**Kick-off memo: pneumatic retractable locating pin unit**

Our body-shop customers need a compact air-driven unit that raises a locating pin into a hole in a sheet panel, holds the panel sideways during spot welding, then withdraws so the panel can leave. Present fixtures are crowded, and larger units block the weld guns. We plan 2,000 units a year.

**Duty**
- Size 40: the thrust class of a 40 mm round cylinder. At 6 bar, 640 N out and 440 N back after friction.
- Stroke 40 mm at 300 mm/s, carrying 2 kg of holder and pin.
- Side load 100 N at the holder's dowels, fully extended. Free play there within ±0.15 mm. The holder must not turn.
- Proof pressure 10 bar.

**Room**
- At most 200 mm high retracted, 55 mm deep and 120 mm wide, without hoses and cordset.
- At most 2 kg without holder.

**Interfaces**
- Pin holder: a flat plate 40 mm high with four tapped M6 holes, 31 mm across by 26 mm high, the upper pair 7.5 mm below its top edge. Two 6 mm dowels, 31 mm apart, lie midway between the screw rows.
- Fixture bracket: a raised pad 40 mm high and 6 mm proud. Four M8 screws on 55 × 25 mm and two 8 mm dowels, 55 mm apart at mid-height.
- Air: two G1/8 ports.
- Electrics: 24 V DC, M12 A-coded four-pin plug, separate PNP signals for retracted and extended.
- Air lines and cable leave from one narrow side. Depending on the cell, the cable runs down or straight out.

**Environment**
Weld spatter, dust, and strong magnetic fields from nearby guns. Protection IP67 with connections fitted.

**Cost**
Manufacturing cost of no more than €140 per unit. Processes and suppliers are open.

## Design

## What the pin asks of the unit

Lifting 2 kg takes only 20 N. The 640 N thrust therefore sets the piston area, while the side load and play set the guide. Size 40 means about 1,257 mm² of piston. The 55 mm depth is the tightest limit, and the holder's screws already sit 31 mm apart.

## Fitting the thrust into 55 mm

| Choice | Taken | Alternative | Why it loses |
|---|---|---|---|
| Guide | Two 16 mm rods, 31 mm apart, on one piston | One rod with a separate guide | A round rod turns, so it needs a second guide and a crosshead to reach the holder's screws |
| Bore | One oval, 56 × 27.5 mm | One round bore round both rods | 31 + 16 = 47 mm before clearance; with its neck let into the block, a 2.5 mm barrel wall and 3 mm of block each side make 58 mm |
| Bore | One oval | Two round bores | Two of 28.4 mm fit with 2.6 mm between them, but double the pistons, seals and stops |
| Running surface | Drawn profile, bore left uncut | Oval bored in the block | A long, fine-finished oval cut costs machine time on every unit |
| Bearings | Oiled sintered bronze | Ball bushes | They need hardened shafts and tolerate dust poorly |
| Position sensing | Inductive coils facing a rod | Magnet and magnetic switches | Weld-gun fields can trip the switches |

The oval is four tangent arcs and encloses 1,266 mm². At 6 bar that gives 0.6 × 1,266 = 759 N out. The rods take 402 mm² from the return side: 0.6 × 864 = 518 N. With 15% allowed for friction, 645 N and 440 N remain.

The barrel is 51 mm long. Its top 19.5 mm enters a pocket in the block, whose roof is the cylinder head. This leaves solid block beside the upper cylinder to carry the sensor.

## Keeping the pin straight

Each rod runs in a 25 mm lower bush and a 10 mm upper bush, 48 mm over their outer ends. At full extension the holder's dowels are 73.5 mm above the upper bush's centre, and the bush centres are 30.5 mm apart. The upper pair carries 100 × (73.5 + 30.5) / 30.5 = 341 N. With 9 mm of full contact at this end of travel, each bush sees 170 / (16 × 9) = 1.2 MPa, or 0.35 MPa·m/s at 300 mm/s. Such bushes bear about 1.6.

With F7 bores and h7 rods, play is at most 0.052 mm. At the holder it becomes 0.026 + 0.052 × 68.5 / 48 = ±0.10 mm.

The rods' 15 mm feet float in 15.2 mm piston seats, so only the bushes place them. A setting bar dowelled across the holder flats keeps these in one plane while the M8 piston screws are tightened.

## Stopping without metal contact

A polyurethane ring stands 1.2 mm proud at each end of travel. The moving mass is about 2.5 kg, so a landing brings 0.5 × 2.5 × 0.3² = 0.11 J, with the air still pushing. At an estimated 3 kN/mm, the outward landing squeezes the pad about 0.56 mm and gives 3 × 0.56 = 1.7 kN. About 0.6 mm remains between metal faces. The stiffness must be tested.

Four M5 tie screws clamp cap, barrel and block. At 3.5 N·m each gives roughly 3.5 / (0.2 × 0.005) = 3.5 kN. Together they hold 14 kN against about 1.5 kN from 10 bar on the sealed area.

## Seeing both ends of travel

Each rod has a waist 14 mm across and 6 mm long. One coil sits below each bush of the sensor-side rod, 0.4 mm from its full diameter; the waist opens the gap to 1.4 mm. The waist stays between the rod seal and the wiper, so neither works on its ramps. Turning it on both rods makes them interchangeable.

The coils' leads run down a channel in the carrier to a potted board with two detectors and two short-proof PNP outputs. The M12 plug swings from down to outward on trunnions, held by O-ring friction. Its four wires bend only when it is set. No wire moves during a stroke.

## Air on the sensor side

The cap's G1/8 port drives out. The block's port draws back through a cross gallery and a riser to the roof. The gallery ends in a second G1/8 thread on the far side, closed by a plug.

## Making 2,000 a year

| Piece | Material | Process | What it asks of the shape |
|---|---|---|---|
| Block | aluminium 6061-T6 | Milled, anodised | Guide bores widen upward, for bushes pressed from the top |
| Barrel | aluminium 6063-T6 | Extruded and drawn, sawn, neck milled, anodised | Constant section with screw ribs |
| End cap | aluminium A380 | Die cast, seal faces and port machined | Draft, cored rooms |
| Rods | steel C45 | Turned and milled from ground, chromed bar | Running diameter stays 16 mm |
| Piston | aluminium 6061-T6 | Milled | Grooves open to the edge |
| Piston seal | rubber NBR | Compression moulded | Flash line in the valley between lips |
| Bumpers | TPU, 95 Shore A | Injection moulded | Drafted ring |
| Scrapers | brass C360 | Turned | Press diameter and wiping edge in one chucking |
| Carrier, head, elbow, swivel | PBT-GF30 | Injection moulded | Draft, thin even walls |
| Carrier gasket | foam, closed-cell nitrile | Die cut | Flat outline |
| Plug shell | brass C360 | Turned, milled, nickel plated | Two flats |
| Sensor board | FR4 | Etched, reflow soldered | Flat outline inside the head |

The cost aim decides the barrel and rods: both arrive with their running surfaces finished. Bushes, U-cups, wipers, O-rings, guide tape, screws, coils, light pipes and the contact insert are bought.

## Building and servicing it

1. Fit rod seals and the neck O-ring from below, then press in bushes from above. Pack grease between them.
2. Press in the scrapers with their wipers.
3. Join the rods to the setting bar and slide them in from above, foot first, so no flat or hole meets a seal lip.
4. Screw the dressed piston on loosely. Slide the barrel over it, then tighten the piston screws.
5. Fit the cap, tie screws and far-side plug.
6. Build and pot the sensor separately, then fit it over its gasket.

Three screws release the sensor module. Removing cap and barrel exposes the piston seal.

## Check against the brief

- **Thrust:** to be tested. With the 15% friction allowance it comes to 645 N out and 440 N back, which leaves almost no margin either way. If friction proves higher, the oval must grow.
- **Stroke:** not shown. Of 42 mm between metal faces, the squeezed pads leave 42 − 2 × 1.2 + 0.22 + 0.15 = 39.97 mm at 6 bar and the estimated stiffness, just short of 40. The depth of the pads' seats must be set from measured pads.
- **Speed with 2 kg:** to be tested with the bumpers.
- **Side load:** met at full extension, with 1.2 MPa in the upper bushes and less than 50 × 73.5 / 269 = 14 MPa of bending in the rods' waists.
- **Play and turning:** met when new, ±0.10 mm; two rods stop rotation.
- **10 bar proof:** to be tested. An oval bends under pressure. In a free ring, the tight end arcs would carry about 170 N·mm of bending per mm of length, or 6 × 170 / 2.5² = 163 MPa. With 28 / 2.5 = 11 MPa of tension that makes 174 MPa, over the 170 MPa minimum yield of extruded 6063-T6. Cap and pocket support the barrel at top and bottom; its stress and bulge with that support must be worked out before release, and the wall thickened if they are too high.
- **Room:** met. Height is 175 mm, depth 48.75 mm over pad and sensor, width 105 mm with the plug outward.
- **Mass:** estimated at 1.4 kg, give or take 0.3; to be weighed.
- **Interfaces:** sizes met; the downward cable is to be tested. Its cordset passes less than 14 mm in front of the cap's port, so that port needs a very short angled fitting. If none fits, the port or the plug must move.
- **Signals in weld fields, spatter, dust and IP67:** to be tested.
- **Cost:** not costed; parts and assembly must be priced against the €140 before release. Drawn barrel, ready-chromed bar and bought bushes serve it.

Three points remain. Nothing locks the pin, so it can sink when air is vented. This is open: the buyer must say whether the pin has to stay up, which would take a rod lock or a piloted check valve at the cap's port. There is no air cushion, so the outside throttles must hold the speed. Pad squeeze moves pin height by about 0.04 mm per bar, which matters little to a pin that locates sideways.

design.py (build123d, millimetres) builds the pieces and their assembly, and ends with product, the parts list, where each made piece names the folder of its shop programs. Its other words: bodies: what moves as one, the first standing still; joins: how the copies of a body hold; joints: a tree, each at 0 in the pose drawn; holds_by: the pair that keeps a setting, or hand, or load; flexible: thin and springy; stops: copies that meet at the end of a range; cables: drawn only; order: each copy with the way it comes from, and how far; show: about six seconds of the product at work; stands: false if it is held, hung or bolted down; mounted: what a wall, door or bench holds; part_of: the larger machine; in_place: wound, tied or threaded where it sits; yearly: how many are made in a year; spec: the ratings, loads, sizes and flows of such a product; drives: what moves each axis; tools: tool points with their payload; tolerances: datums, sizes and fits that matter, by piece. Part 1 of 2:

FILE: design.py
"""Twin-rod pneumatic retractable locating pin unit, size 40, stroke 40, with M12 PNP sensor."""

import math

from build123d import *


# ---- The axis
STROKE = 40
ROD_D = 16
ROD_PITCH = 31
ROD_XS = (-ROD_PITCH / 2, ROD_PITCH / 2)
LEAD_IN = 0.3

# ---- Oval bore of four arcs, with the area of a 40 mm round one
BORE_L, BORE_W, BORE_END_R = 56, 27.5, 11
END_X = BORE_L / 2 - BORE_END_R
SIDE_R = (END_X**2 + (BORE_W / 2) ** 2 - BORE_END_R**2) / (BORE_W - 2 * BORE_END_R)
SIDE_Y = SIDE_R - BORE_W / 2
SIDE_ANGLE = math.atan2(END_X, SIDE_Y)

# ---- Threads: major diameter, pitch, tap drill
M4, M5, M8 = (4, 0.7, 3.3), (5, 0.8, 4.2), (8, 1.25, 6.8)
G18 = (9.728, 0.907, 8.8)  # G1/8 to ISO 228-1
M12 = (12, 1)  # M12 x 1 plug to IEC 61076-2-101
DRILL_POINT = 140

# ---- O-ring glands
CORD, GLAND_DEPTH, GLAND_W = 1.5, 1.15, 2

# ---- End cap
CAP_H, CAP_RIM, CAP_DRAFT = 14.5, 3.1, 1.5
LUG_D, LUG_Z, LUG_BLEND, LUG_RELIEF_D = 9.6, 7.5, 2, 10.4
TIE_X, TIE_Y, TIE_HOLE_D = 52, 30.5, 5.5
TIE_POINTS = [(i * TIE_X / 2, j * TIE_Y / 2) for i, j in ((1, 1), (-1, 1), (-1, -1), (1, -1))]
CAP_PORT_Y, CAP_PORT_Z, CAP_BOSS_X, CAP_BOSS_W = 4, 7.3, 32, 14.4
CAP_PORT_THREAD = 11
SPIGOT_H, SPIGOT_PLAY, SPIGOT_WALL = 1, 0.1, 1.6
CAP_FLOOR, CORE_DRAFT, CAST_R = 2.4, 3, 1
ANVIL_W, ANVIL_CORE_W, ANVIL_CORE_L, ANVIL_CORE_R, ANVIL_ROOF = 15.4, 11, 27, 2.5, 3  # bridge from wall to wall under the lower bumper
WASHER_D, WASHER_BORE, WASHER_T = 9, 5.3, 1  # ISO 7092 M5

# ---- Barrel
BARREL_WALL, BARREL_SHOWN, RIB_D, RIB_BLEND, RIB_HOLE_D = 2.5, 31.5, 8.6, 2, 5.4
NECK_WALL, NECK_L, NECK_LEAD, NECK_RAMP = 2.15, 19.5, 0.6, 30  # the end inside the block, which leads in the piston seal and the O-ring
BARREL_L = BARREL_SHOWN + NECK_L

# ---- Piston
PISTON_T, PISTON_PLAY = 8.5, 0.4
SEAL_GROOVE_Z, SEAL_GROOVE_W, SEAL_GROOVE_DEPTH = 1.2, 3, 3
SEAL_H, SEAL_SQUEEZE, SEAL_LIP, SEAL_VALLEY, SEAL_WAIST = 2.6, 0.6, 0.4, 0.4, 1.3
BAND_Z, BAND_W, BAND_T, BAND_PLAY, BAND_GAP = 5.1, 2.5, 1.55, 0.1, 1.5
FOOT_SEAT_D, FOOT_SEAT_DEPTH = 15.2, 1.5
FOOT_RING_BORE, FOOT_RING_SEAT_D, FOOT_HOLE_D = 9, 12.2, 8.4

# ---- End stops
# The piston lands on polyurethane of 95 Shore A, about 3 kN/mm, and never on metal: the air sets a pad by 0.2, a blow of 0.5 J by 0.85.
BUMPER_W, BUMPER_L, BUMPER_R, BUMPER_H, BUMPER_PLAY = 12, 19, 3, 3, 0.2
BUMPER_WALL, BUMPER_WINDOW_R = 3, 1  # the pad is a ring, and bulges into its window while the seat holds its rim
STOP_GAP, BUMPER_SET = 1, 0.2  # the piston's gap to cap or roof at rest, and the pad's squeeze there
BUMPER_SEAT = BUMPER_H - STOP_GAP - BUMPER_SET

# ---- Heights in the product
BLOCK_Z = CAP_H + BARREL_SHOWN
SPIGOT_Z = CAP_H + SPIGOT_H
PISTON_Z = SPIGOT_Z + STOP_GAP
ROD_Z = PISTON_Z + PISTON_T - FOOT_SEAT_DEPTH

# ---- Block; heights from its underside
BLOCK_W, BLOCK_T, BLOCK_H = 71, 46, 82.5
SENSOR_X = 36.5
FAR_X = SENSOR_X - BLOCK_W
FRONT_PAD, FRONT_PAD_H = 2, 43
RECESS_Z, RECESS_H, RECESS_DEPTH = 51.5, 41, 4
MOUNT_X, MOUNT_PITCH, MOUNT_THREAD, MOUNT_DRILL = 55, 25, 10, 12  # four M8 for the fixture
DOWEL_D, DOWEL_DEPTH, DOWEL_DRILL_D, DOWEL_DRILL = 8, 10, 7.8, 11  # two 8 H7 holes for ISO 8734 dowels
MOUNT_POINTS = [(i * MOUNT_X / 2, RECESS_Z + j * MOUNT_PITCH / 2) for i, j in ((1, 1), (-1, 1), (-1, -1), (1, -1))]
DOWEL_POINTS = [(i * MOUNT_X / 2, RECESS_Z) for i in (-1, 1)]
PORT_Y, PORT_Z, PORT_SPOT_D, PORT_SPOT_DEPTH = -16.8, 38, 15, 0.7
PORT_THREAD, PORT_DRILL, GALLERY_D = 8, 10, 6
RISER_Y, RISER_D, RISER_TOP = -12.5, 5, 40.5
ROOF_Z = PISTON_Z + PISTON_T + STROKE + STOP_GAP - BLOCK_Z
POCKET_WALL, POCKET_RING_Z = 2.25, 14.5  # oval pocket for the barrel
TIE_THREAD, TIE_DRILL = 12, 14
ROD_CLEAR_D, CUP_GROOVE_D, CUP_GROOVE_W, CUP_LAND = 16.6, 22, 3.5, 1
LOWER_BUSH_D, LOWER_BUSH_L, LOWER_BUSH_Z, BUSH_WAY_D = 20, 25, 32, 20.2
UPPER_BUSH_D, UPPER_BUSH_L, BUSH_PRESS, BUSH_PLAY = 22, 10, 0.04, 0.03
SCRAPER_D, SCRAPER_H, SCRAPER_PROUD, SCRAPER_CHAMFER = 24, 4, 1.5, 0.9  # its sloping rim sheds spatter
SCRAPER_BORE, SCRAPER_EDGE, SCRAPER_BEVEL = 16.1, 0.4, 0.6
PRESS, PRESS_LEAD, PRESS_LEAD_L = 0.06, 0.1, 0.3  # the scraper is turned to h7 on this oversize, for its H7 seat
WIPER_D, WIPER_H, CUP_H, LIP_SQUEEZE = 22, 3, 3, 0.3
SCRAPER_Z = BLOCK_H + SCRAPER_PROUD - SCRAPER_H
UPPER_BUSH_Z = SCRAPER_Z - UPPER_BUSH_L
COIL_ZS, COIL_HOLE_D = (28.5, 66.8), 5.5  # one under each bush
BAY_W, BAY_Z, BAY_L, BAY_R = 17.5, 41, 79, 5
CARRIER_SCREW_Z, HEAD_Z, HEAD_SCREW_PITCH = 73.5, 20, 35
BAY_DEPTH, CARRIER_THREAD, HEAD_THREAD, HEAD_DRILL = 3.5, 8.5, 9.5, 12
PORT_PLUG_D, PORT_PLUG_H = 14, 2.5
PORT_PLUG_L, PORT_PLUG_HEX = 6, 5
PLUG_RING_BORE, PLUG_RING_CORD, PLUG_RING_SEAT_D, PLUG_RING_SEAT = 10, 1.2, 12.8, 0.95

# ---- Rod, of ground and hard-chromed piston-rod bar 16 h7; heights from its foot
ROD_PROUD, ROD_CHAMFER = 46.5, 0.4
ROD_L = BLOCK_Z + BLOCK_H + ROD_PROUD - ROD_Z
HOLDER_FLAT_Y, HOLDER_FLAT_L = 3, 42.5  # on the back
HOLDER_TOP, HOLDER_PITCH, HOLDER_HOLE_D, HOLDER_SEAT_D, HOLDER_SEAT_Y, HOLDER_DOWEL_D = 7.5, 26, 6.6, 12, -6, 6
HOLDER_DOWEL_Z = ROD_L - HOLDER_TOP - HOLDER_PITCH / 2
HOLDER_HOLE_ZS = (HOLDER_DOWEL_Z - HOLDER_PITCH / 2, HOLDER_DOWEL_Z + HOLDER_PITCH / 2)
WAIST_D, WAIST_L, WAIST_RAMP, WAIST_CLEAR = 14, 6, 25, 0.2  # the sensor's target; at each end of the stroke it stands just under a bush
WAIST_Z = BLOCK_Z + ROOF_Z + CUP_LAND + CUP_GROOVE_W + WAIST_CLEAR - ROD_Z
FOOT_D, FOOT_RAMP, FOOT_THREAD, FOOT_DRILL = 15, 20, 15, 18  # the foot is thinner than the seals' lips, and leads the rod through them

# ---- Sensor: x across the block's side, y up from the head's screws, z out of the block
SENSOR = Plane(origin=(SENSOR_X, 0, BLOCK_Z + HEAD_Z), x_dir=(0, 1, 0), z_dir=(1, 0, 0))
DRAFT, ROOT_R = 1, 0.3
CARRIER_T, CARRIER_PLAY = 2.5, 0.2
CARRIER_Y = BAY_Z - HEAD_Z
PANEL_W, PANEL_L, PANEL_Y, PANEL_R, PANEL_H, PANEL_SLOPE = 10.5, 36.5, 29.5, 3, 0.7, 45
CARRIER_SCREW_Y, CARRIER_SINK_D, CARRIER_SINK_PLAY, CARRIER_HOLE_D, CARRIER_SCREW_SUNK = CARRIER_SCREW_Z - HEAD_Z, 9.16, 0.1, 4.3, 0.5
COLLAR_T, COLLAR_H, COLLAR_PLAY = 1.2, 1, 0.1  # locates the carrier in the head and dips into the resin
STANDOFF_D = 7.2
COIL_YS = [z - HEAD_Z for z in COIL_ZS]
COIL_D, COIL_H, COIL_GAP, COIL_PLAY = 3.35, 2.6, 0.4, 0.1  # P 3.3 pot core
NOSE_D, NOSE_BORE, NOSE_SLIT, NOSE_DRAFT = 5.2, 2.6, 2, 0.5
NOSE_TIP = ROD_XS[1] + ROD_D / 2 + COIL_GAP - SENSOR_X
CHANNEL_W, CHANNEL_DEPTH, LEAD_Y, LEAD_SLOT_L, LEAD_PITCH = 8.4, 0.8, -1.5, 3.6, 2.2
GASKET_T, GASKET_PLAY, GASKET_WINDOW_W, GASKET_WEB = 1.5, 0.3, 9, 2.8
HEAD_W, HEAD_H, HEAD_T, HEAD_CORNER_R, HEAD_EDGE_R = 47.5, 19.5, 12.5, 2, 1.5
HEAD_SEAT_Z, HEAD_NOTCH_W = 8, 10
HEAD_WALL, HEAD_ROOF, LEDGE = 1.2, 1.6, 0.6
SLEEVE_D, SLEEVE_BORE, SLEEVE_WAIST_D, SLEEVE_WAIST_L, SADDLE_W = 7, 5.4, 6.4, 2, 10.2
HEAD_SCREW_XS = (-HEAD_SCREW_PITCH / 2, HEAD_SCREW_PITCH / 2)
ARM_W, ARM_TOP, ARM_BOTTOM, ARM_TOP_R, ARM_BOTTOM_R, ARM_BLEND = 17, -1.5, -18, 7.5, 4, 1.4
PLUG_Y, PLUG_Z = -27, 15.5  # the shell's mouth, and its axis
PIVOT_Y, SEAM_Z, SWING = -12.3, 16.5, 90  # the plug swings from down to outward; head meets elbow on its pivot
PIVOT_OFFSET = SEAM_Z - PLUG_Z
FLOOR_Z, HOOD_LIP_Y = PLUG_Z - M12[0] / 2, PIVOT_Y - PIVOT_OFFSET + M12[0] / 2  # the shell's two stops
TUNNEL_W, TUNNEL_TOP, TUNNEL_R, TONGUE_H, TONGUE_PLAY = 10.8, -3.3, 3.5, 5, 0.1
TRUNNION_D, TRUNNION_SPAN, TRUNNION_LEAD, SWIVEL_PLAY = 4, 14.8, 0.15, 0.1
BRAKE_CORD, BRAKE_SEAT_D, BRAKE_SEAT_W = 1, 5.45, 1.2  # an O-ring on each trunnion keeps the plug where it is set
SWIVEL_R, SWIVEL_TOP, SWIVEL_TAPER, SWIVEL_FILL = 2, 2.5, 0.7, 1  # its cup and the resin in it, from the pivot
ELBOW_H, ELBOW_EDGE_R = 5.9, 3
BIB_W, BIB_H, BIB_T, BIB_BOTTOM, BIB_TOP, BIB_R = 6, 6.3, 2.3, -15, -7.6, 7
HOOD_W, HOOD_TOP, HOOD_H, HOOD_EDGE_R = 9, -0.6, 7.2, 0.5
LENS_D, LENS_H = 3.3, 2
LENS_STEM_D, LENS_PLAY, LENS_GAP = 2, 0.15, 1.2
LENS_MIDDLE, LENS_STEP = (-1.8, 3), (6.1, 3.5)
LENS_POINTS = [(LENS_MIDDLE[0] + k * LENS_STEP[0], LENS_MIDDLE[1] + k * LENS_STEP[1]) for k in (-1, 0, 1)]
BOARD_Z, BOARD_T, BOARD_W, BOARD_PLAY, BOARD_R = 3, 1, 31, 0.25, 0.5
POTTING_Z, LEAD_PLAY = 0.2, 0.2  # the resin's level under the head's rim
SHELL_THREAD_L, SHELL_NOSE_D, SHELL_NOSE_L, SHELL_NECK_L, SHELL_FLATS = 6.8, 10.5, 1.4, 3.3, 10.6
SHELL_BORE, SHELL_STUB_D, SHELL_STUB_BORE, SHELL_STUB_L, SHELL_PLAY, SHELL_NOTCH_D = 8.8, 8.6, 7, 3.5, 0.1, 2
SHELL_SHOULDER = SHELL_NOSE_L + SHELL_THREAD_L + SHELL_NECK_L
SHELL_L = SHELL_SHOULDER + SHELL_STUB_L
INSERT_RIM = 1
INSERT_L, INSERT_PLAY = 10.5, 0.1
SOCKET_D, SOCKET_DEPTH, SOCKET_KEY_D, PIN_CIRCLE, PIN_D, PIN_SUNK, PIN_TAIL = 8.3, 10, 1.4, 5, 1, 2.5, 1.2  # M12 A-coding
PIN_OFFSET = PIN_CIRCLE / 2 * math.cos(math.radians(45))
PIN_END_Y = PLUG_Y + INSERT_L + PIN_TAIL
COIL_LEAD_D, PLUG_LEAD_D, PAD_HOLE_D, PLUG_PAD_Y = 0.4, 0.7, 0.8, -9
COIL_PADS = [(k * LEAD_PITCH, LEAD_Y) for k in (-1.5, -0.5, 0.5, 1.5)]
PLUG_PADS = [(k * LEAD_PITCH, PLUG_PAD_Y) for k in (-0.5, 0.5, 1.5, -1.5)]  # pins 1 to 4; the key lies between 1 and 2

# ---- The board's parts: each package's room in the resin, and each part's package, place and turn
PACKAGES = {"0402": (1.5, 0.8, 0.7), "0603": (2.4, 1.2, 1), "LED": (2.4, 1.2, 1.2), "0805": (2.8, 1.6, 1.5), "1812": (5.6, 3.6, 1.8), "SOD-323": (3, 1.6, 1.3),
            "SOD-123": (4.3, 2, 1.5), "SMF": (4.3, 2.1, 1.3), "SOT-23": (3.4, 3.2, 1.4), "SO-8": (6.6, 5.2, 1.9), "SOT-223": (8.6, 6.8, 1.9)}
DETECTOR = {"U{}": ("SO-8", -8.1, 4.6, 0), "R{}1": ("0402", -13.1, 6.5, 180), "C{}1": ("0402", -13.1, 5.4, 180),
            "R{}2": ("0402", -3.3, 6.7, 0), "C{}2": ("0402", -3.3, 5.6, 0), "C{}3": ("0402", -3.3, 4.5, 0)}
FRONT_PARTS = {
    **{name.format(n): (package, side * x, side * y, turn + 180 * (side < 0)) for name, (package, x, y, turn) in DETECTOR.items() for n, side in ((1, -1), (2, 1))},
    **{name: ("LED", x, y, 0) for name, (x, y) in zip(("D2", "D3", "D1"), LENS_POINTS)},
    "R23": ("0603", -6.9, -2.4, 0), "R13": ("0603", 7.8, 6.5, 180), "R1": ("0603", 1.7, 3, 180), "C1": ("0805", -1.5, -4.8, 0),
    "Q3": ("SOT-23", 6, 1.5, 180), "R2": ("0805", 9.8, 2.8, 180), "D6": ("SOD-323", 9.7, 0.5, 0),
    "F1": ("1812", -2.7, -12.9, 0), "D4": ("SOD-123", 3.1, -11.4, 180), "D5": ("SMF", 3.1, -13.9, 0)}
BACK_PARTS = {"U3": ("SOT-223", 7.4, 4.6, 180), "U4": ("SOT-223", -7.4, -4.6, 0), "Q1": ("SOT-23", 7.4, -4.6, 0), "Q2": ("SOT-23", -7.4, 4.6, 180),
              "R14": ("0402", 7.4, -1.6, 0), "R24": ("0402", -7.4, 1.6, 180)}

ON_FLOOR = (Align.CENTER, Align.CENTER, Align.MIN)
HANGING = (Align.CENTER, Align.CENTER, Align.MAX)


def lean(depth, angle):
    """How far a drafted wall moves over a depth."""
    return depth * math.tan(math.radians(angle))


# ---- Shared sketches and cutters
def oval_joint(grow):
    """Where an end arc meets a side arc, in the first quadrant."""
    r = BORE_END_R + grow
    return END_X + r * math.sin(SIDE_ANGLE), r * math.cos(SIDE_ANGLE)


def oval(grow=0, z=0):
    """The bore's outline, grown all round."""
    (x, y), a, b = oval_joint(grow), BORE_L / 2 + grow, BORE_W / 2 + grow
    with BuildSketch(Plane.XY.offset(z)) as outline:
        with BuildLine():
            ThreePointArc((x, -y), (a, 0), (x, y))
            ThreePointArc((x, y), (0, b), (-x, y))
            ThreePointArc((-x, y), (-a, 0), (-x, -y))
            ThreePointArc((-x, -y), (0, -b), (x, -y))
        make_face()
    return outline.sketch


def rib_blend(centre, radius, rib_d, blend, side):
    """Where a blend touches an arc of the oval and the rib, on that side of the rib."""
    centre, rib = Vector(centre), Vector(TIE_POINTS[0])
    far, near, span = radius + blend, rib_d / 2 + blend, (rib - centre).length
    angle = math.degrees(math.acos((far**2 + span**2 - near**2) / (2 * far * span)))
    middle = centre + (rib - centre).normalized().rotate(Axis.Z, side * angle) * far
    return centre + (middle - centre).normalized() * radius, rib + (middle - rib).normalized() * rib_d / 2


def ribbed_oval(wall, rib_d, blend):
    """The oval with a round rib blended on at each tie screw."""
    on_end, rib_start = rib_blend((END_X, 0), BORE_END_R + wall, rib_d, blend, -1)
    on_side, rib_end = rib_blend((0, -SIDE_Y), SIDE_R + wall, rib_d, blend, 1)
    with BuildSketch() as outline:
        with BuildLine():
            RadiusArc((on_end.X, -on_end.Y), on_end, -BORE_END_R - wall)
            corner = [RadiusArc(on_end, rib_start, blend), ThreePointArc(rib_start, (TIE_X / 2, (TIE_Y + rib_d) / 2), rib_end), RadiusArc(rib_end, on_side, blend)]
            mirror(corner, about=Plane.XZ)
            mirror(about=Plane.YZ)
            side = RadiusArc(on_side, (-on_side.X, on_side.Y), -SIDE_R - wall)
            mirror(side, about=Plane.XZ)
        make_face()
    return outline.sketch


def oval_ring(section):
    """A section in the XZ plane, x counted outward from the bore, swept round the oval."""
    angle = math.degrees(SIDE_ANGLE)
    with BuildPart() as quarters:
        for turn in (0, 180):
            end = Rot(0, 0, turn) * Pos(END_X, 0, 0) * Rot(0, 0, angle - 90)
            side = Rot(0, 0, turn) * Pos(0, -SIDE_Y, 0) * Rot(0, 0, 90 - angle)
            for place, radius, arc in ((end, BORE_END_R, 180 - 2 * angle), (side, SIDE_R, 2 * angle)):
                revolve(place * Pos(radius, 0, 0) * section, Axis(place.position, (0, 0, 1)), arc)
    return quarters.part


def drafted(outline, depth, angle=DRAFT):
    """A level outline drawn up (down, if depth is negative) with walls that lean in."""
    way = Vector(0, 0, math.copysign(1, depth))
    with BuildPart() as solid:
        extrude(outline, abs(depth), dir=way)
        draft(solid.faces().filter_by(Plane.XY, reverse=True), Plane(origin=(0, 0, outline.bounding_box().min.Z), z_dir=way), angle)
    return solid.part


def turned(points):
    """A solid of revolution about z through (radius, z) points."""
    with BuildPart() as solid:
        with BuildSketch(Plane.XZ):
            with BuildLine():
                Polyline(*points, close=True)
            make_face()
        revolve(axis=Axis.Z)
    return solid.part


def blind_hole(d, depth, drill_d, drill_depth, point=DRILL_POINT):
    """Cutter for a tapped or reamed blind hole with its lead-in and its drilled end, down from z = 0."""
    tip = drill_depth + lean(drill_d / 2, 90 - point / 2)
    return turned([(0, 0), (d / 2 + LEAD_IN, 0), (d / 2, -LEAD_IN), (d / 2, -depth), (drill_d / 2, -depth), (drill_d / 2, -drill_depth), (0, -tip)])


def tapped_hole(thread, depth, drill_depth, point=DRILL_POINT):
    return blind_hole(thread[0], depth, thread[2], drill_depth, point)


def edges_at(part, z):
    return part.edges().filter_by_position(Axis.Z, z - 1e-4, z + 1e-4)


def face_at(part, z):
    return max(part.faces().filter_by(Plane.XY).filter_by_position(Axis.Z, z - 1e-4, z + 1e-4), key=lambda f: f.area)


# ---- Fixed link
def guide_bore():
    """Cutter for one rod's way: seal groove, two bush seats with the grease room between them, and the scraper's seat."""
    clear, cup, way = ROD_CLEAR_D / 2, CUP_GROOVE_D / 2, BUSH_WAY_D / 2
    low, up, seat = LOWER_BUSH_D / 2, UPPER_BUSH_D / 2, SCRAPER_D / 2
    groove, low_top = ROOF_Z + CUP_LAND, LOWER_BUSH_Z + LOWER_BUSH_L
    return turned([
        (0, ROOF_Z), (clear + LEAD_IN, ROOF_Z), (clear, ROOF_Z + LEAD_IN), (clear, groove), (cup, groove),
        (cup, groove + CUP_GROOVE_W), (clear, groove + CUP_GROOVE_W), (clear, LOWER_BUSH_Z), (low, LOWER_BUSH_Z),
        (low, low_top), (way, low_top + lean(way - low, 31)), (way, UPPER_BUSH_Z), (up, UPPER_BUSH_Z),
        (up, SCRAPER_Z - LEAD_IN), (up + LEAD_IN, SCRAPER_Z), (seat, SCRAPER_Z),
        (seat, BLOCK_H - LEAD_IN), (seat + LEAD_IN, BLOCK_H), (0, BLOCK_H)])


def make_block():
    front, back = -BLOCK_T / 2, BLOCK_T / 2
    sensor_side = Plane.YZ.offset(SENSOR_X)
    far_side = Plane(origin=(FAR_X, 0, 0), x_dir=(0, -1, 0), z_dir=(-1, 0, 0))
    recess_floor = Plane(origin=(0, back - RECESS_DEPTH, 0), x_dir=(-1, 0, 0), z_dir=(0, 1, 0))
    with BuildPart() as block:
        with BuildSketch(Plane.YZ.offset(FAR_X)):
            Rectangle(BLOCK_T, BLOCK_H, align=(Align.CENTER, Align.MIN))
            with Locations((front, 0)):
                Rectangle(FRONT_PAD, FRONT_PAD_H, align=(Align.MAX, Align.MIN))
            with Locations((back, RECESS_Z)):
                Rectangle(RECESS_DEPTH, RECESS_H, align=(Align.MAX, Align.CENTER), mode=Mode.SUBTRACT)
        extrude(amount=BLOCK_W)

        # Cylinder head: the barrel's pocket and O-ring groove, and the tie screws' threads
        extrude(oval(POCKET_WALL), ROOF_Z, mode=Mode.SUBTRACT)
        chamfer(face_at(block, 0).inner_wires()[0].edges(), LEAD_IN)
        extrude(oval(NECK_WALL + GLAND_DEPTH, POCKET_RING_Z), GLAND_W, mode=Mode.SUBTRACT)
        with Locations(*[Pos(x, y, 0) * Rot(180, 0, 0) for x, y in TIE_POINTS]):
            add(tapped_hole(M5, TIE_THREAD, TIE_DRILL), mode=Mode.SUBTRACT)
        with Locations(*[(x, 0) for x in ROD_XS]):
            add(guide_bore(), mode=Mode.SUBTRACT)

        # Return air: a port on each side, the gallery between them and the riser from the roof
        for side, across in ((sensor_side, PORT_Y), (far_side, -PORT_Y)):
            with Locations(side * Pos(across, PORT_Z)):
                Cylinder(PORT_SPOT_D / 2, PORT_SPOT_DEPTH, align=HANGING, mode=Mode.SUBTRACT)
            with Locations(side * Pos(across, PORT_Z, -PORT_SPOT_DEPTH)):
                add(tapped_hole(G18, PORT_THREAD, PORT_DRILL), mode=Mode.SUBTRACT)
        with Locations(sensor_side * Pos(PORT_Y, PORT_Z)):
            Cylinder(GALLERY_D / 2, BLOCK_W, align=HANGING, mode=Mode.SUBTRACT)
        with Locations(Pos(0, RISER_Y, ROOF_Z) * Rot(180, 0, 0)):
            depth = RISER_TOP - ROOF_Z
            add(turned([(0, 0), (RISER_D / 2, 0), (RISER_D / 2, -depth), (0, -depth - lean(RISER_D / 2, 90 - DRILL_POINT / 2))]), mode=Mode.SUBTRACT)

        # Sensor bay, the coils' holes and the sensor's threads
        with BuildSketch(sensor_side):
            with Locations((0, BAY_Z)):
                RectangleRounded(BAY_W, BAY_L, BAY_R)
        extrude(amount=-BAY_DEPTH, mode=Mode.SUBTRACT)
        with Locations(*[sensor_side * Pos(0, z, -BAY_DEPTH) for z in COIL_ZS]):
            CounterSinkHole(COIL_HOLE_D / 2, COIL_HOLE_D / 2 + LEAD_IN, SENSOR_X - BAY_DEPTH - ROD_XS[1], 90)
        with Locations(sensor_side * Pos(0, CARRIER_SCREW_Z, -BAY_DEPTH)):
            CounterSinkHole(M4[0] / 2, M4[0] / 2 + LEAD_IN, CARRIER_THREAD, 90)
        with Locations(*[sensor_side * Pos(y, HEAD_Z) for y in HEAD_SCREW_XS]):
            add(tapped_hole(M5, HEAD_THREAD, HEAD_DRILL), mode=Mode.SUBTRACT)

        # Fixture face
        with Locations(*[recess_floor * Pos(*p) for p in MOUNT_POINTS]):
            add(tapped_hole(M8, MOUNT_THREAD, MOUNT_DRILL), mode=Mode.SUBTRACT)
        with Locations(*[recess_floor * Pos(*p) for p in DOWEL_POINTS]):
            add(blind_hole(DOWEL_D, DOWEL_DEPTH, DOWEL_DRILL_D, DOWEL_DRILL), mode=Mode.SUBTRACT)
    return block.part


def barrel_section():
    """The extrusion."""
    with BuildSketch() as section:
        add(ribbed_oval(BARREL_WALL, RIB_D, RIB_BLEND))
        add(oval(), mode=Mode.SUBTRACT)
        with Locations(*TIE_POINTS):
            Circle(RIB_HOLE_D / 2, mode=Mode.SUBTRACT)
    return section.sketch


def make_barrel():
    with BuildPart() as barrel:
        extrude(barrel_section(), BARREL_SHOWN)
        extrude(oval(NECK_WALL, BARREL_SHOWN), NECK_L)
        extrude(oval(), BARREL_L, mode=Mode.SUBTRACT)
        chamfer(edges_at(barrel, BARREL_L), NECK_LEAD, lean(NECK_LEAD, 90 - NECK_RAMP), reference=face_at(barrel, BARREL_L))
        chamfer(max(face_at(barrel, 0).inner_wires(), key=lambda w: w.length).edges(), LEAD_IN)
    return barrel.part


def bumper_outline(play=0, z=0):
    with BuildSketch(Plane.XY.offset(z)) as outline:
        RectangleRounded(BUMPER_W + 2 * play, BUMPER_L + 2 * play, BUMPER_R + play)
    return outline.sketch


def cap_casting(stock=0):
    """The end cap as it leaves the die, with stock on the faces that are machined."""
    top, rim = CAP_H + stock, SPIGOT_Z + stock
    half = CAP_BOSS_W / 2
    with BuildSketch(Plane.XY.offset(rim)) as halves:
        add(oval(-SPIGOT_WALL))
        Rectangle(ANVIL_W, BORE_W, mode=Mode.SUBTRACT)
        fillet([v for v in halves.vertices() if abs(v.X) < END_X], ANVIL_CORE_R)
    with BuildPart() as room:
        add([drafted(face, CAP_FLOOR - rim, CORE_DRAFT) for face in halves.sketch.faces()])
        fillet(edges_at(room, CAP_FLOOR), CAST_R)
    with BuildPart() as cap:
        add(drafted(Pos(0, 0, top) * ribbed_oval(CAP_RIM, LUG_D, LUG_BLEND), -top, CAP_DRAFT))
        with BuildSketch(Plane.YZ.offset(END_X).shift_origin((END_X, CAP_PORT_Y, 0))):  # port boss
            with BuildLine():
                flank = Line((half + lean(top - CAP_PORT_Z, CAP_DRAFT), top), (half, CAP_PORT_Z))
                heel = RadiusArc(flank @ 1, (CAST_R, 0), CAP_PORT_Z + 0.7)
                Line(heel @ 1, (0, 0))
                Line(flank @ 0, (0, top))
                mirror(about=Plane.YZ)
            make_face()
        extrude(amount=CAP_BOSS_X + stock - END_X)
        with BuildSketch(Plane.XY.offset(top)):  # between the boss and the lug beside it
            with Locations((TIE_X / 2, TIE_Y / 2 - LUG_D / 2)):
                RectangleRounded(LUG_D - 1.5, LUG_D / 2 + 1, CAST_R / 2)
        extrude(amount=-(top - LUG_Z), taper=CAP_DRAFT)
        with Locations(*TIE_POINTS):
            Cone(LUG_RELIEF_D / 2 + lean(LUG_Z, CAP_DRAFT), LUG_RELIEF_D / 2, LUG_Z, align=ON_FLOOR, mode=Mode.SUBTRACT)
        extrude(oval(stock - SPIGOT_PLAY, top), SPIGOT_H)
        add(room.part, mode=Mode.SUBTRACT)
        depth = SPIGOT_Z - BUMPER_SEAT - ANVIL_ROOF
        with BuildSketch(mode=Mode.PRIVATE) as core:
            RectangleRounded(ANVIL_CORE_W, ANVIL_CORE_L, ANVIL_CORE_R)
        add(drafted(core.sketch, depth, CORE_DRAFT), mode=Mode.SUBTRACT)
        fillet(face_at(cap, depth).edges(), CAST_R)
    return cap.part


def make_end_cap():
    with BuildPart() as cap:
        add(cap_casting())
        chamfer(face_at(cap, SPIGOT_Z).outer_wire().edges(), LEAD_IN)
        extrude(bumper_outline(BUMPER_PLAY, SPIGOT_Z), -BUMPER_SEAT, mode=Mode.SUBTRACT)
        with BuildSketch(Plane.XY.offset(CAP_H)):
            add(oval(GLAND_W - SPIGOT_PLAY))
            add(oval(-SPIGOT_PLAY), mode=Mode.SUBTRACT)
        extrude(amount=-GLAND_DEPTH, mode=Mode.SUBTRACT)
        with Locations(*[(x, y, CAP_H) for x, y in TIE_POINTS]):
            Hole(TIE_HOLE_D / 2)
        with Locations(Plane.YZ.offset(CAP_BOSS_X) * Pos(CAP_PORT_Y, CAP_PORT_Z)):
            CounterSinkHole(G18[0] / 2, G18[0] / 2 + LEAD_IN, CAP_PORT_THREAD, 90)
    return cap.part


def make_scraper():
    r, edge = (SCRAPER_D + PRESS) / 2, SCRAPER_BORE / 2
    with BuildPart() as scraper:
        with BuildSketch(Plane.XZ):
            with BuildLine():
                Polyline((WIPER_D / 2, 0), (r - PRESS_LEAD, 0), (r, PRESS_LEAD_L), (r, SCRAPER_H - SCRAPER_CHAMFER), (r - SCRAPER_CHAMFER, SCRAPER_H),
                         (edge, SCRAPER_H), (edge, SCRAPER_H - SCRAPER_EDGE), (edge + SCRAPER_BEVEL, WIPER_H), (WIPER_D / 2, WIPER_H), close=True)
            make_face()
        revolve(axis=Axis.Z)
    return scraper.part


# ---- Moving link
def foot_profile():
    """(radius, z) from the foot's face up to the full diameter."""
    r, foot = ROD_D / 2, FOOT_D / 2
    return [(foot - LEAD_IN, 0), (foot, LEAD_IN), (foot, FOOT_SEAT_DEPTH), (r, FOOT_SEAT_DEPTH + lean(r - foot, 90 - FOOT_RAMP))]


def waist_profile():
    """(radius, z) through the waist, which has a ramp at each end for the bush and the wiper."""
    r, waist = ROD_D / 2, WAIST_D / 2
    ramp = lean(r - waist, 90 - WAIST_RAMP)
    return [(r, WAIST_Z), (waist, WAIST_Z + ramp), (waist, WAIST_Z + WAIST_L - ramp), (r, WAIST_Z + WAIST_L)]


def make_rod():
    r = ROD_D / 2
    with BuildPart() as rod:
        with BuildSketch(Plane.XZ):
            with BuildLine():
                Polyline((0, 0), *foot_profile(), *waist_profile(), (r, ROD_L - ROD_CHAMFER), (r - ROD_CHAMFER, ROD_L), (0, ROD_L), close=True)
            make_face()
        revolve(axis=Axis.Z)
        with Locations(Rot(180, 0, 0)):
            add(tapped_hole(M8, FOOT_THREAD, FOOT_DRILL), mode=Mode.SUBTRACT)
        # Flat on the back for the pin holder
        with Locations((0, HOLDER_FLAT_Y, ROD_L)):
            Box(ROD_D, ROD_D, HOLDER_FLAT_L, align=(Align.CENTER, Align.MIN, Align.MAX), mode=Mode.SUBTRACT)
        # Two seats for ISO 4762 M6 screws and a 6 H7 dowel hole
        with Locations(*[Plane.XZ.offset(r) * Pos(0, z) for z in HOLDER_HOLE_ZS]):
            CounterBoreHole(HOLDER_HOLE_D / 2, HOLDER_SEAT_D / 2, r + HOLDER_SEAT_Y)
        with Locations(Plane.XZ.offset(r) * Pos(0, HOLDER_DOWEL_Z)):
            Hole(HOLDER_DOWEL_D / 2)
    return rod.part


def make_piston():
    floor = PISTON_T - FOOT_SEAT_DEPTH
    with BuildPart() as piston:
        extrude(oval(-PISTON_PLAY), PISTON_T)
        with BuildSketch(Plane.XY.offset(PISTON_T)):
            with Locations(*[(x, 0) for x in ROD_XS]):
                Circle(FOOT_SEAT_D / 2)
        extrude(amount=-FOOT_SEAT_DEPTH, mode=Mode.SUBTRACT)
        chamfer(edges_at(piston, 0) + edges_at(piston, PISTON_T), LEAD_IN)
        for z, width, depth in ((SEAL_GROOVE_Z, SEAL_GROOVE_W, SEAL_GROOVE_DEPTH), (BAND_Z, BAND_W, BAND_T + BAND_PLAY)):
            with BuildSketch(Plane.XY.offset(z)):
                add(oval())
                add(oval(-depth), mode=Mode.SUBTRACT)
            extrude(amount=width, mode=Mode.SUBTRACT)
        with Locations(*[(x, 0, floor) for x in ROD_XS]):
            CounterBoreHole(FOOT_HOLE_D / 2, FOOT_RING_SEAT_D / 2, GLAND_DEPTH)
        extrude(bumper_outline(BUMPER_PLAY, PISTON_T), -BUMPER_SEAT, mode=Mode.SUBTRACT)
    return piston.part


def bumper_window():
    with BuildSketch() as window:
        RectangleRounded(BUMPER_W - 2 * BUMPER_WALL, BUMPER_L - 2 * BUMPER_WALL, BUMPER_WINDOW_R)
    return drafted(window.sketch, BUMPER_H)


def make_bumper():
    with BuildPart() as bumper:
        extrude(bumper_outline(), BUMPER_H, taper=DRAFT)
        add(bumper_window(), mode=Mode.SUBTRACT)
    return bumper.part


def make_piston_seal():
    """Two lips, one for each way, with a grease valley between them, on a waist that springs."""
    root, tip, half = -SEAL_GROOVE_DEPTH, SEAL_SQUEEZE, SEAL_H / 2
    with BuildSketch(Plane.XZ) as section:
        with BuildLine():
            Polyline((root, 0), (root, half - SEAL_LIP), (root + SEAL_LIP, half), (root + 2 * SEAL_LIP, half), ((root + tip) / 2, SEAL_WAIST / 2), (tip - 2 * SEAL_LIP, half),
                     (tip - SEAL_LIP, half), (tip, half - SEAL_LIP), (tip, half - 2 * SEAL_LIP), (tip - SEAL_VALLEY, 0))
            mirror(about=Plane.XZ)
        make_face()
    with BuildPart() as seal:
        add(oval_ring(section.sketch))
    return seal.part


# ---- Sensor
def bay_outline(play, z=0):
    with BuildSketch(Plane.XY.offset(z)) as outline:
        with Locations((0, CARRIER_Y)):
            RectangleRounded(BAY_W - 2 * play, BAY_L - 2 * play, BAY_R - play)
    return outline.sketch


def carrier_collar():
    """A closed rib that fits the head's open back, from the arm's end to the top wall."""
    wall = HEAD_WALL + COLLAR_PLAY
    grow = lean(SEAM_Z, DRAFT) - wall
    with BuildSketch() as ring:
        for inset, mode in ((0, Mode.ADD), (COLLAR_T, Mode.SUBTRACT)):
            add(arch(ARM_W, HEAD_H / 2 - wall - grow, ARM_BOTTOM, ARM_BOTTOM_R, ARM_BOTTOM_R, grow - inset), mode=mode)
    return drafted(ring.sketch, COLLAR_H)


def lead_slot(z):
    with BuildSketch(Plane.XY.offset(z)) as slot:
        with Locations((0, LEAD_Y + LEAD_SLOT_L / 4)):
            RectangleRounded(CHANNEL_W, LEAD_SLOT_L, 1)
    return slot.sketch


def make_carrier():
    back = Plane.XY.offset(-CARRIER_T)
    standoff = BAY_DEPTH - CARRIER_T
    channel_floor = CHANNEL_DEPTH - CARRIER_T
    with BuildPart() as carrier:
        add(drafted(bay_outline(CARRIER_PLAY, -CARRIER_T), CARRIER_T))
        with BuildSketch() as panel:  # name panel
            with Locations((0, PANEL_Y)):
                Rectangle(PANEL_W, PANEL_L)
            fillet(panel.vertices().group_by(Axis.Y)[-1], PANEL_R)
            fillet(panel.vertices().group_by(Axis.Y)[0], PANEL_R / 3)
        extrude(amount=PANEL_H, taper=PANEL_SLOPE)
        add(carrier_collar())
        # Channel for the coils' leads, and the slot from the head that the coils are passed through
        with BuildSketch(back):
            with Locations((0, LEAD_Y - LEAD_SLOT_L)):
                RectangleRounded(CHANNEL_W, COIL_YS[1] - STANDOFF_D / 2 - 1 - LEAD_Y + LEAD_SLOT_L, 1, align=(Align.CENTER, Align.MIN))
        extrude(amount=CHANNEL_DEPTH, mode=Mode.SUBTRACT)
        fillet(edges_at(carrier, channel_floor), ROOT_R)
        extrude(lead_slot(-CARRIER_T), CARRIER_T, mode=Mode.SUBTRACT)
        # Stand-off under the screw, which sets the gasket's squeeze; the head sets it at the other end
        with BuildSketch(back):
            with Locations((0, (COIL_YS[1] + CARRIER_SCREW_Y) / 2)):
                SlotCenterToCenter(CARRIER_SCREW_Y - COIL_YS[1], STANDOFF_D, rotation=90)
        extrude(amount=-standoff)
        # Slit noses that hold the coils at the rod
        length = channel_floor - NOSE_TIP
        with Locations(*[(0, y, NOSE_TIP) for y in COIL_YS]):
            Cone(NOSE_D / 2 - lean(length, NOSE_DRAFT), NOSE_D / 2, length, align=ON_FLOOR)
            Cone(NOSE_BORE / 2, NOSE_BORE / 2 - lean(length, NOSE_DRAFT), length, align=ON_FLOOR, mode=Mode.SUBTRACT)
            Cylinder((COIL_D + COIL_PLAY) / 2, COIL_H, align=ON_FLOOR, mode=Mode.SUBTRACT)
        with BuildSketch(Plane.XY.offset(NOSE_TIP)):
            with Locations(*[(0, y) for y in COIL_YS]):
                Rectangle(NOSE_SLIT, NOSE_D, align=(Align.CENTER, Align.MAX))
        extrude(amount=length, taper=NOSE_DRAFT, mode=Mode.SUBTRACT)
        with Locations((0, CARRIER_SCREW_Y)):
            Hole(CARRIER_SINK_D / 2, CARRIER_SCREW_SUNK - CARRIER_SINK_PLAY)
        with Locations((0, CARRIER_SCREW_Y, CARRIER_SINK_PLAY - CARRIER_SCREW_SUNK)):
            CounterSinkHole(CARRIER_HOLE_D / 2, CARRIER_SINK_D / 2, counter_sink_angle=90)
    return carrier.part


def make_gasket():
    with BuildPart() as gasket:
        extrude(bay_outline(GASKET_PLAY), GASKET_T)
        with BuildSketch():
            with Locations((0, CARRIER_Y)):
                SlotOverall(BAY_L - 2 * (GASKET_PLAY + GASKET_WEB), GASKET_WINDOW_W, rotation=90)
        extrude(amount=GASKET_T, mode=Mode.SUBTRACT)
    return gasket.part


def arch(width, top, bottom, top_r, bottom_r, grow=0, z=0):
    """An upright outline with round shoulders, grown all round."""
    with BuildSketch(Plane.XY.offset(z)) as outline:
        with Locations((0, (top + bottom) / 2)):
            Rectangle(width + 2 * grow, top - bottom + 2 * grow)
        fillet(outline.vertices().group_by(Axis.Y)[-1], top_r + grow)
        if bottom_r:
            fillet(outline.vertices().group_by(Axis.Y)[0], bottom_r + grow)
    return outline.sketch


def arm_outline(grow=0, z=0):
    return arch(ARM_W, ARM_TOP, ARM_BOTTOM, ARM_TOP_R, ARM_BOTTOM_R, grow, z)


def tunnel_outline(grow=0, z=0):
    """The room between the cheeks, open at the bottom."""
    return arch(TUNNEL_W, TUNNEL_TOP, PLUG_Y, TUNNEL_R, 0, grow, z)


def saddles(width, z=0):
    """A round-ended band from each head screw out to the head's end."""
    with BuildSketch(Plane.XY.offset(z)) as bands:
        with Locations(*[(2 * x, 0) for x in HEAD_SCREW_XS]):
            SlotCenterToCenter(HEAD_SCREW_PITCH, width)
    return bands.sketch


def bearings():
    """Cutter for both trunnions' bearings and their O-rings' seats; the seam halves them."""
    with BuildPart() as seats:
        with Locations(Pos(0, PIVOT_Y, SEAM_Z) * Rot(0, 90, 0)):
            Cylinder((TRUNNION_D + SWIVEL_PLAY) / 2, TRUNNION_SPAN + 2 * SWIVEL_PLAY)
            Cylinder(BRAKE_SEAT_D / 2, TUNNEL_W + 2 * BRAKE_SEAT_W)
    return seats.part


def head_skin():
    """The head's outside, as the cavity forms it."""
    with BuildPart() as head:
        with BuildSketch():
            RectangleRounded(HEAD_W, HEAD_H, HEAD_CORNER_R)
        extrude(amount=HEAD_T, taper=DRAFT)
        fillet(edges_at(head, HEAD_T), HEAD_EDGE_R)
        add(drafted(arm_outline(0, SEAM_Z), -SEAM_Z, -DRAFT))
        fillet(head.edges(Select.NEW).filter_by(lambda e: e.center().Z > ROOT_R), ARM_BLEND)
        for band in saddles(HEAD_NOTCH_W, HEAD_SEAT_Z).faces():
            notch = drafted(band, HEAD_T, -DRAFT)
            add(notch.fillet(ROOT_R, edges_at(notch, HEAD_SEAT_Z)), mode=Mode.SUBTRACT)
        add(drafted(arch(HOOD_W, HOOD_TOP, HOOD_LIP_Y, HOOD_EDGE_R, 0, 0, SEAM_Z), HEAD_T - SEAM_Z, -DRAFT))  # the hood's root
        add(drafted(tunnel_outline(0, FLOOR_Z), HOOD_H + TONGUE_H, -NOSE_DRAFT), mode=Mode.SUBTRACT)
        add(bearings(), mode=Mode.SUBTRACT)
    return head.part


def head_room():
    """The head's inside, as the core forms it: a rebate for the board and the room over it, shut off from the swivel by a floor."""
    ledge_z, roof_z, saddle_z = BOARD_Z + BOARD_T, HEAD_T - HEAD_ROOF, HEAD_SEAT_Z - HEAD_ROOF
    behind_plug = FLOOR_Z - HEAD_ROOF
    with BuildPart() as room:
        for wall, box_depth, arm_depth, angle in ((HEAD_WALL, ledge_z, ledge_z, DRAFT), (HEAD_WALL + LEDGE, roof_z, behind_plug, NOSE_DRAFT)):
            with BuildSketch(mode=Mode.PRIVATE) as box:
                RectangleRounded(HEAD_W - 2 * wall, HEAD_H - 2 * wall, HEAD_CORNER_R - HEAD_WALL)
            add(drafted(box.sketch, box_depth, angle))
            add(drafted(arm_outline(lean(SEAM_Z, DRAFT) - wall), arm_depth, angle))
        add(drafted(tunnel_outline(HEAD_WALL, behind_plug), roof_z - behind_plug, -DRAFT), mode=Mode.SUBTRACT)
        for width, start in ((SADDLE_W, 0), (HEAD_NOTCH_W + 2 * HEAD_WALL, saddle_z)):
            for band in saddles(width, start).faces():
                add(drafted(band, roof_z - start, -DRAFT), mode=Mode.SUBTRACT)
        fillet(face_at(room, roof_z).edges(), ROOT_R)
    return room.part


def sleeve_outside():
    """A waist keys the sleeve in the plastic that is moulded round it."""
    r, waist, low, high = SLEEVE_D / 2, SLEEVE_WAIST_D / 2, (HEAD_SEAT_Z - SLEEVE_WAIST_L) / 2, (HEAD_SEAT_Z + SLEEVE_WAIST_L) / 2
    return turned([(0, 0), (r, 0), (r, low), (waist, low), (waist, high), (r, high), (r, HEAD_SEAT_Z), (0, HEAD_SEAT_Z)])


def make_sensor_head():
    with BuildPart() as head:
        add(head_skin())
        add(head_room(), mode=Mode.SUBTRACT)
        with Locations(*[(x, 0) for x in HEAD_SCREW_XS]):
            add(sleeve_outside(), mode=Mode.SUBTRACT)
        with Locations(*[(x, y, HEAD_T) for x, y in LENS_POINTS]):
            Hole((LENS_STEM_D + LENS_PLAY) / 2, HEAD_ROOF + ROOT_R)
        with Locations(*[(x, y, FLOOR_Z) for x, y in PLUG_PADS]):  # in line with the leads' pads
            Hole((PLUG_LEAD_D + LEAD_PLAY) / 2, HEAD_ROOF)
    return head.part


def elbow_skin():
    """The elbow's outside: a knuckle with flat cheeks, and the hood between them."""
    with BuildPart() as knuckle:
        with BuildSketch(Plane.YZ):
            with Locations(((ARM_TOP + ARM_BOTTOM) / 2, SEAM_Z - ELBOW_H / 2)):
                RectangleRounded(ARM_TOP - ARM_BOTTOM + 0.2, 3 * ELBOW_H, ELBOW_H + 0.5)
        extrude(amount=ARM_W / 2 + 0.1, both=True)
        fillet([e for cheek in knuckle.faces().filter_by(Plane.YZ) for e in cheek.edges()], ELBOW_EDGE_R)
        add(drafted(arm_outline(0, SEAM_Z), HOOD_H), mode=Mode.INTERSECT)
    with BuildPart() as hood:
        with BuildSketch(Plane.YZ):
            with BuildLine():
                lip = (HOOD_LIP_Y, SEAM_Z + HOOD_H)
                Polyline((HOOD_TOP, SEAM_Z), (HOOD_LIP_Y, SEAM_Z), lip)
                RadiusArc(lip, (HOOD_TOP, SEAM_Z), HOOD_H + 0.7)
            make_face()
        extrude(amount=HOOD_W / 2, both=True)
        fillet(hood.edges().filter_by(GeomType.CIRCLE), HOOD_EDGE_R)
    with BuildPart() as elbow:
        add([knuckle.part, hood.part])
    return elbow.part


def elbow_room():
    """The elbow's inside: the slot that the plug swings in, and a pocket under the hood for the bib."""
    front, sweep = SEAM_Z + HOOD_H, BIB_R + 2 * SWIVEL_PLAY
    with BuildPart() as room:
        add(drafted(arch(TUNNEL_W, HOOD_LIP_Y, PLUG_Y, ROOT_R, 0, 0, front), -HOOD_H - TONGUE_H, -NOSE_DRAFT))
        with BuildSketch(Plane.YZ):
            with Locations((PIVOT_Y, SEAM_Z)):
                Circle(sweep)
                Trapezoid(2 * (sweep + lean(sweep, DRAFT)), sweep, 90 - DRAFT, align=(Align.CENTER, Align.MAX))
        pocket = extrude(amount=BIB_W, both=True, mode=Mode.PRIVATE)
        add(pocket & drafted(arch(BIB_W, ARM_TOP, PLUG_Y, ROOT_R, 0, 2 * SWIVEL_PLAY, front), -HOOD_H - TONGUE_H, -NOSE_DRAFT))
    return room.part


def make_elbow():
    with BuildPart() as elbow:
        add(elbow_skin())
        add(drafted(tunnel_outline(lean(SEAM_Z - FLOOR_Z, NOSE_DRAFT) - TONGUE_PLAY, SEAM_Z), -TONGUE_H, NOSE_DRAFT))  # the tongue that is bonded into the head
        add([elbow_room(), bearings()], mode=Mode.SUBTRACT)
    return elbow.part


def swivel_bore():
    """Takes the shell's stub and the resin."""
    r, start = (SHELL_STUB_D + SHELL_PLAY) / 2, PLUG_Y + SHELL_SHOULDER - PIVOT_Y
    return Pos(0, PIVOT_OFFSET) * turned([(0, start), (r + lean(SWIVEL_TOP - start, NOSE_DRAFT), start), (r, SWIVEL_TOP), (0, SWIVEL_TOP)])


def make_swivel():
    """A cup on the shell's inner end, with the trunnions and the bib; z runs along the plug from the pivot, and -y is outward."""
    depth = M12[0] - 2 * SWIVEL_PLAY
    with BuildSketch() as cup:
        with Locations((0, PIVOT_OFFSET)):
            RectangleRounded(SHELL_FLATS, depth, SWIVEL_R)
    with BuildSketch(Plane.XY.offset(SWIVEL_TOP)) as rim:
        with Locations((0, PIVOT_OFFSET)):
            RectangleRounded(SHELL_FLATS - 2 * lean(SWIVEL_TOP, DRAFT), depth - 2 * SWIVEL_TAPER, SWIVEL_R)
    with BuildSketch() as blade:
        with Locations((0, BIB_T / 2 - BIB_H)):
            RectangleRounded(BIB_W, BIB_T, HOOD_EDGE_R)
    with BuildPart() as bib:
        add([drafted(blade.sketch, y - PIVOT_Y) for y in (BIB_TOP, BIB_BOTTOM)])
        Cylinder(BIB_R, 2 * BIB_W, rotation=(0, 90, 0), mode=Mode.INTERSECT)
    with BuildPart() as swivel:
        Cylinder(TRUNNION_D / 2, TRUNNION_SPAN, rotation=(0, 90, 0))
        chamfer(swivel.edges().filter_by(GeomType.CIRCLE), TRUNNION_LEAD)
        add(drafted(cup.sketch, PLUG_Y + SHELL_SHOULDER - PIVOT_Y, NOSE_DRAFT))
        loft([cup.sketch, rim.sketch])
        add(bib.part)
        add(swivel_bore(), mode=Mode.SUBTRACT)
    return swivel.part


def make_plug_shell():
    """The M12 x 1 shell; z runs from its mouth to its stub. Its flats lie between the cheeks, which take the cordset's torque."""
    thread, nose, stub, bore = M12[0] / 2, SHELL_NOSE_D / 2, SHELL_STUB_D / 2, SHELL_BORE / 2
    with BuildPart() as shell:
        with BuildSketch(Plane.XZ):
            with BuildLine():
                Polyline((bore, 0), (nose, 0), (nose, SHELL_NOSE_L), (thread, SHELL_NOSE_L + thread - nose), (thread, SHELL_SHOULDER), (stub, SHELL_SHOULDER),
                         (stub, SHELL_L), (SHELL_STUB_BORE / 2, SHELL_L), (SHELL_STUB_BORE / 2, INSERT_L), (bore, INSERT_L), close=True)
            make_face()
        revolve(axis=Axis.Z)
        Box(SHELL_FLATS, 2 * M12[0], SHELL_L, align=ON_FLOOR, mode=Mode.INTERSECT)
        Cylinder(SHELL_NOTCH_D / 2, thread, rotation=(0, 90, 0), align=ON_FLOOR, mode=Mode.SUBTRACT)  # clocks the insert
    return shell.part


def board_outline():
    wall = HEAD_WALL + BOARD_PLAY
    with BuildSketch() as outline:
        Rectangle(BOARD_W, HEAD_H - 2 * wall)
        add(arch(ARM_W, 0, ARM_BOTTOM, ARM_BOTTOM_R, ARM_BOTTOM_R, lean(SEAM_Z, DRAFT) - wall))
        add(saddles(SADDLE_W + 3 * BOARD_PLAY), mode=Mode.SUBTRACT)
        fillet([v for v in outline.vertices() if abs(abs(v.Y) - HEAD_H / 2 + wall) < 1e-4], BOARD_R)
    return outline.sketch


def make_board():
    with BuildPart() as board:
        extrude(board_outline(), BOARD_T)
        with Locations(*[(x, y, BOARD_T) for x, y in COIL_PADS + PLUG_PADS]):
            Hole(PAD_HOLE_D / 2)
    return board.part

# ---- Bought parts
def cap_screw(d, length, head_d, head_h, key):
    """ISO 4762, from the face under its head."""
    with BuildPart() as screw:
        Cylinder(d / 2, length, align=HANGING)
        chamfer(edges_at(screw, -length), 0.6)
        Cylinder(head_d / 2, head_h, align=ON_FLOOR)
        fillet(edges_at(screw, head_h), d / 10)
        with BuildSketch(Plane.XY.offset(head_h)):
            RegularPolygon(key / 2, 6, major_radius=False, rotation=30)
        extrude(amount=-0.55 * head_h, mode=Mode.SUBTRACT)
    return screw.part


def make_tie_screw():
    return cap_screw(5, 50, 8.5, 5, 4)


def make_head_screw():
    return cap_screw(5, 16, 8.5, 5, 4)


def make_piston_screw():
    return cap_screw(8, 20, 13, 8, 6)


def make_carrier_screw():
    """ISO 10642 M4 x 8."""
    with BuildPart() as screw:
        add(turned([(0, 0), (4.48, 0), (2, -2.48), (2, -7.6), (1.6, -8), (0, -8)]))
        with BuildSketch():
            RegularPolygon(1.25, 6, major_radius=False, rotation=30)
        extrude(amount=-1.75, mode=Mode.SUBTRACT)
    return screw.part


def make_washer():
    with BuildPart() as washer:
        Cylinder(WASHER_D / 2, WASHER_T, align=ON_FLOOR)
        Hole(WASHER_BORE / 2)
    return washer.part


def make_sleeve():
    with BuildPart() as sleeve:
        add(sleeve_outside())
        Hole(SLEEVE_BORE / 2)
    return sleeve.part


def o_ring(bore, cord):
    with BuildPart() as ring:
        Torus((bore + cord) / 2, cord / 2)
    return ring.part


def make_foot_ring():
    return o_ring(FOOT_RING_BORE, CORD)


def make_port_plug_ring():
    return o_ring(PLUG_RING_BORE, PLUG_RING_CORD)


def make_swivel_ring():
    return o_ring(TRUNNION_D, BRAKE_CORD)


def oval_o_ring(grow):
    """A round O-ring as it lies in an oval groove."""
    with BuildSketch(Plane.XZ) as cord:
        with Locations((grow, 0)):
            Circle(CORD / 2)
    return oval_ring(cord.sketch)


def make_cap_ring():
    return oval_o_ring(GLAND_W - SPIGOT_PLAY - CORD / 2 - 0.05)


def make_neck_ring():
    return oval_o_ring(NECK_WALL + GLAND_DEPTH / 2)


def make_wear_band():
    with BuildPart() as band:
        with BuildSketch():
            add(oval(-BAND_PLAY))
            add(oval(-BAND_PLAY - BAND_T), mode=Mode.SUBTRACT)
            Rectangle(BAND_GAP, BORE_W, align=(Align.CENTER, Align.MIN), mode=Mode.SUBTRACT)
        extrude(amount=BAND_W - BAND_PLAY)
    return band.part


def bush(outer, length):
    """A sintered bush as it sits, its bore sized to 16 F7 by the mandrel that presses it in."""
    with BuildPart() as sleeve:
        Cylinder((outer + BUSH_PRESS) / 2, length, align=ON_FLOOR)
        Hole((ROD_D + BUSH_PLAY) / 2)
        chamfer(sleeve.edges().filter_by(GeomType.CIRCLE), LEAD_IN)
    return sleeve.part


def make_lower_bush():
    return bush(LOWER_BUSH_D, LOWER_BUSH_L)


def make_upper_bush():
    return bush(UPPER_BUSH_D, UPPER_BUSH_L)


def make_rod_seal():
    """A U-cup with its lips toward the pressure."""
    inner, outer = ROD_D / 2, CUP_GROOVE_D / 2
    middle = (inner + outer) / 2
    return turned([(inner + 0.1, CUP_H), (inner + 0.1, CUP_H / 2), (inner - LIP_SQUEEZE, 0.4), (inner, 0), (inner + 0.6, 0), (middle - 0.3, CUP_H / 2), (middle + 0.3, CUP_H / 2),
                   (outer - 0.6, 0), (outer, 0), (outer + LIP_SQUEEZE, 0.4), (outer - 0.1, CUP_H / 2), (outer - 0.1, CUP_H)])


def make_wiper():
    inner, outer = ROD_D / 2, WIPER_D / 2
    return turned([(inner + 0.5, 0), (outer, 0), (outer, WIPER_H), (outer - 1, WIPER_H), (outer - 1.2, WIPER_H / 2), (inner + 0.4, WIPER_H), (inner - LIP_SQUEEZE, WIPER_H - 0.2), (inner + 0.5, WIPER_H / 3)])


def make_port_plug():
    with BuildPart() as plug:
        Cylinder(PORT_PLUG_D / 2, PORT_PLUG_H, align=ON_FLOOR)
        fillet(edges_at(plug, PORT_PLUG_H), 0.6)
        Cylinder(PLUG_RING_SEAT_D / 2, PLUG_RING_SEAT, align=ON_FLOOR, mode=Mode.SUBTRACT)
        with Locations((0, 0, PLUG_RING_SEAT)):
            Cylinder(G18[0] / 2, PORT_PLUG_L + PLUG_RING_SEAT, align=HANGING)
        chamfer(edges_at(plug, -PORT_PLUG_L), 0.6)
        with BuildSketch(Plane.XY.offset(PORT_PLUG_H)):
            RegularPolygon(PORT_PLUG_HEX / 2, 6, major_radius=False)
        extrude(amount=-PORT_PLUG_HEX, mode=Mode.SUBTRACT)
    return plug.part


def make_coil():
    with BuildPart() as coil:
        Cylinder(COIL_D / 2, COIL_H, align=ON_FLOOR)
    return coil.part


def make_lens():
    with BuildPart() as lens:
        Cylinder(LENS_D / 2, LENS_H, align=ON_FLOOR)
        fillet(edges_at(lens, LENS_H), LENS_D / 2 - 0.1)
        Cylinder(LENS_STEM_D / 2, HEAD_T - BOARD_Z - BOARD_T - LENS_GAP, align=HANGING)
    return lens.part


def make_plug_insert():
    with BuildPart() as insert:
        Cylinder(SHELL_NOSE_D / 2, INSERT_RIM, align=HANGING)
        Cylinder((SHELL_BORE - INSERT_PLAY) / 2, INSERT_L, align=ON_FLOOR)
        Cylinder((SHELL_NOTCH_D - INSERT_PLAY) / 2, SHELL_NOSE_D / 2 - INSERT_PLAY, rotation=(0, 90, 0), align=ON_FLOOR)  # key for the shell's notch
        with BuildSketch(Plane.XY.offset(-INSERT_RIM)):
            Circle(SOCKET_D / 2)
            with Locations((0, SOCKET_D / 2 - SOCKET_KEY_D / 3)):
                Circle(SOCKET_KEY_D / 2, mode=Mode.SUBTRACT)
        extrude(amount=SOCKET_DEPTH, mode=Mode.SUBTRACT)
        with Locations((0, 0, INSERT_L)), PolarLocations(PIN_CIRCLE / 2, 4, 45):
            Hole(PIN_D / 2)
    return insert.part


def make_plug_pin():
    with BuildPart() as pin:
        Cylinder(PIN_D / 2, INSERT_RIM + INSERT_L + PIN_TAIL - PIN_SUNK, align=ON_FLOOR)
        fillet(edges_at(pin, 0), 0.4)
    return pin.part


def make_potting():
    """Fills the whole head, before and behind the board, and bonds the carrier's collar. It runs in beside the saddles, and is clear for the LEDs."""
    with BuildPart() as resin:
        add(head_room())
        split(bisect_by=Plane.XY.offset(POTTING_Z))
        add(carrier_collar(), mode=Mode.SUBTRACT)
        extrude(Pos(0, 0, BOARD_Z) * board_outline(), BOARD_T, mode=Mode.SUBTRACT)
        for parts, z, align in ((FRONT_PARTS, BOARD_Z + BOARD_T, ON_FLOOR), (BACK_PARTS, BOARD_Z, HANGING)):
            for package, x, y, turn in parts.values():
                with Locations(Pos(x, y, z) * Rot(0, 0, turn)):
                    Box(*PACKAGES[package], align=align, mode=Mode.SUBTRACT)
        with Locations(*[(x, y, HEAD_T) for x, y in LENS_POINTS]):
            Cylinder(LENS_STEM_D / 2, HEAD_T - BOARD_Z - BOARD_T, align=HANGING, mode=Mode.SUBTRACT)
        for pads, d, z, align in ((COIL_PADS, COIL_LEAD_D, BOARD_Z, HANGING), (PLUG_PADS, PLUG_LEAD_D, BOARD_Z, ON_FLOOR)):
            with Locations(*[(x, y, z) for x, y in pads]):
                Cylinder((d + LEAD_PLAY) / 2, HEAD_T, align=align, mode=Mode.SUBTRACT)
    return resin.part
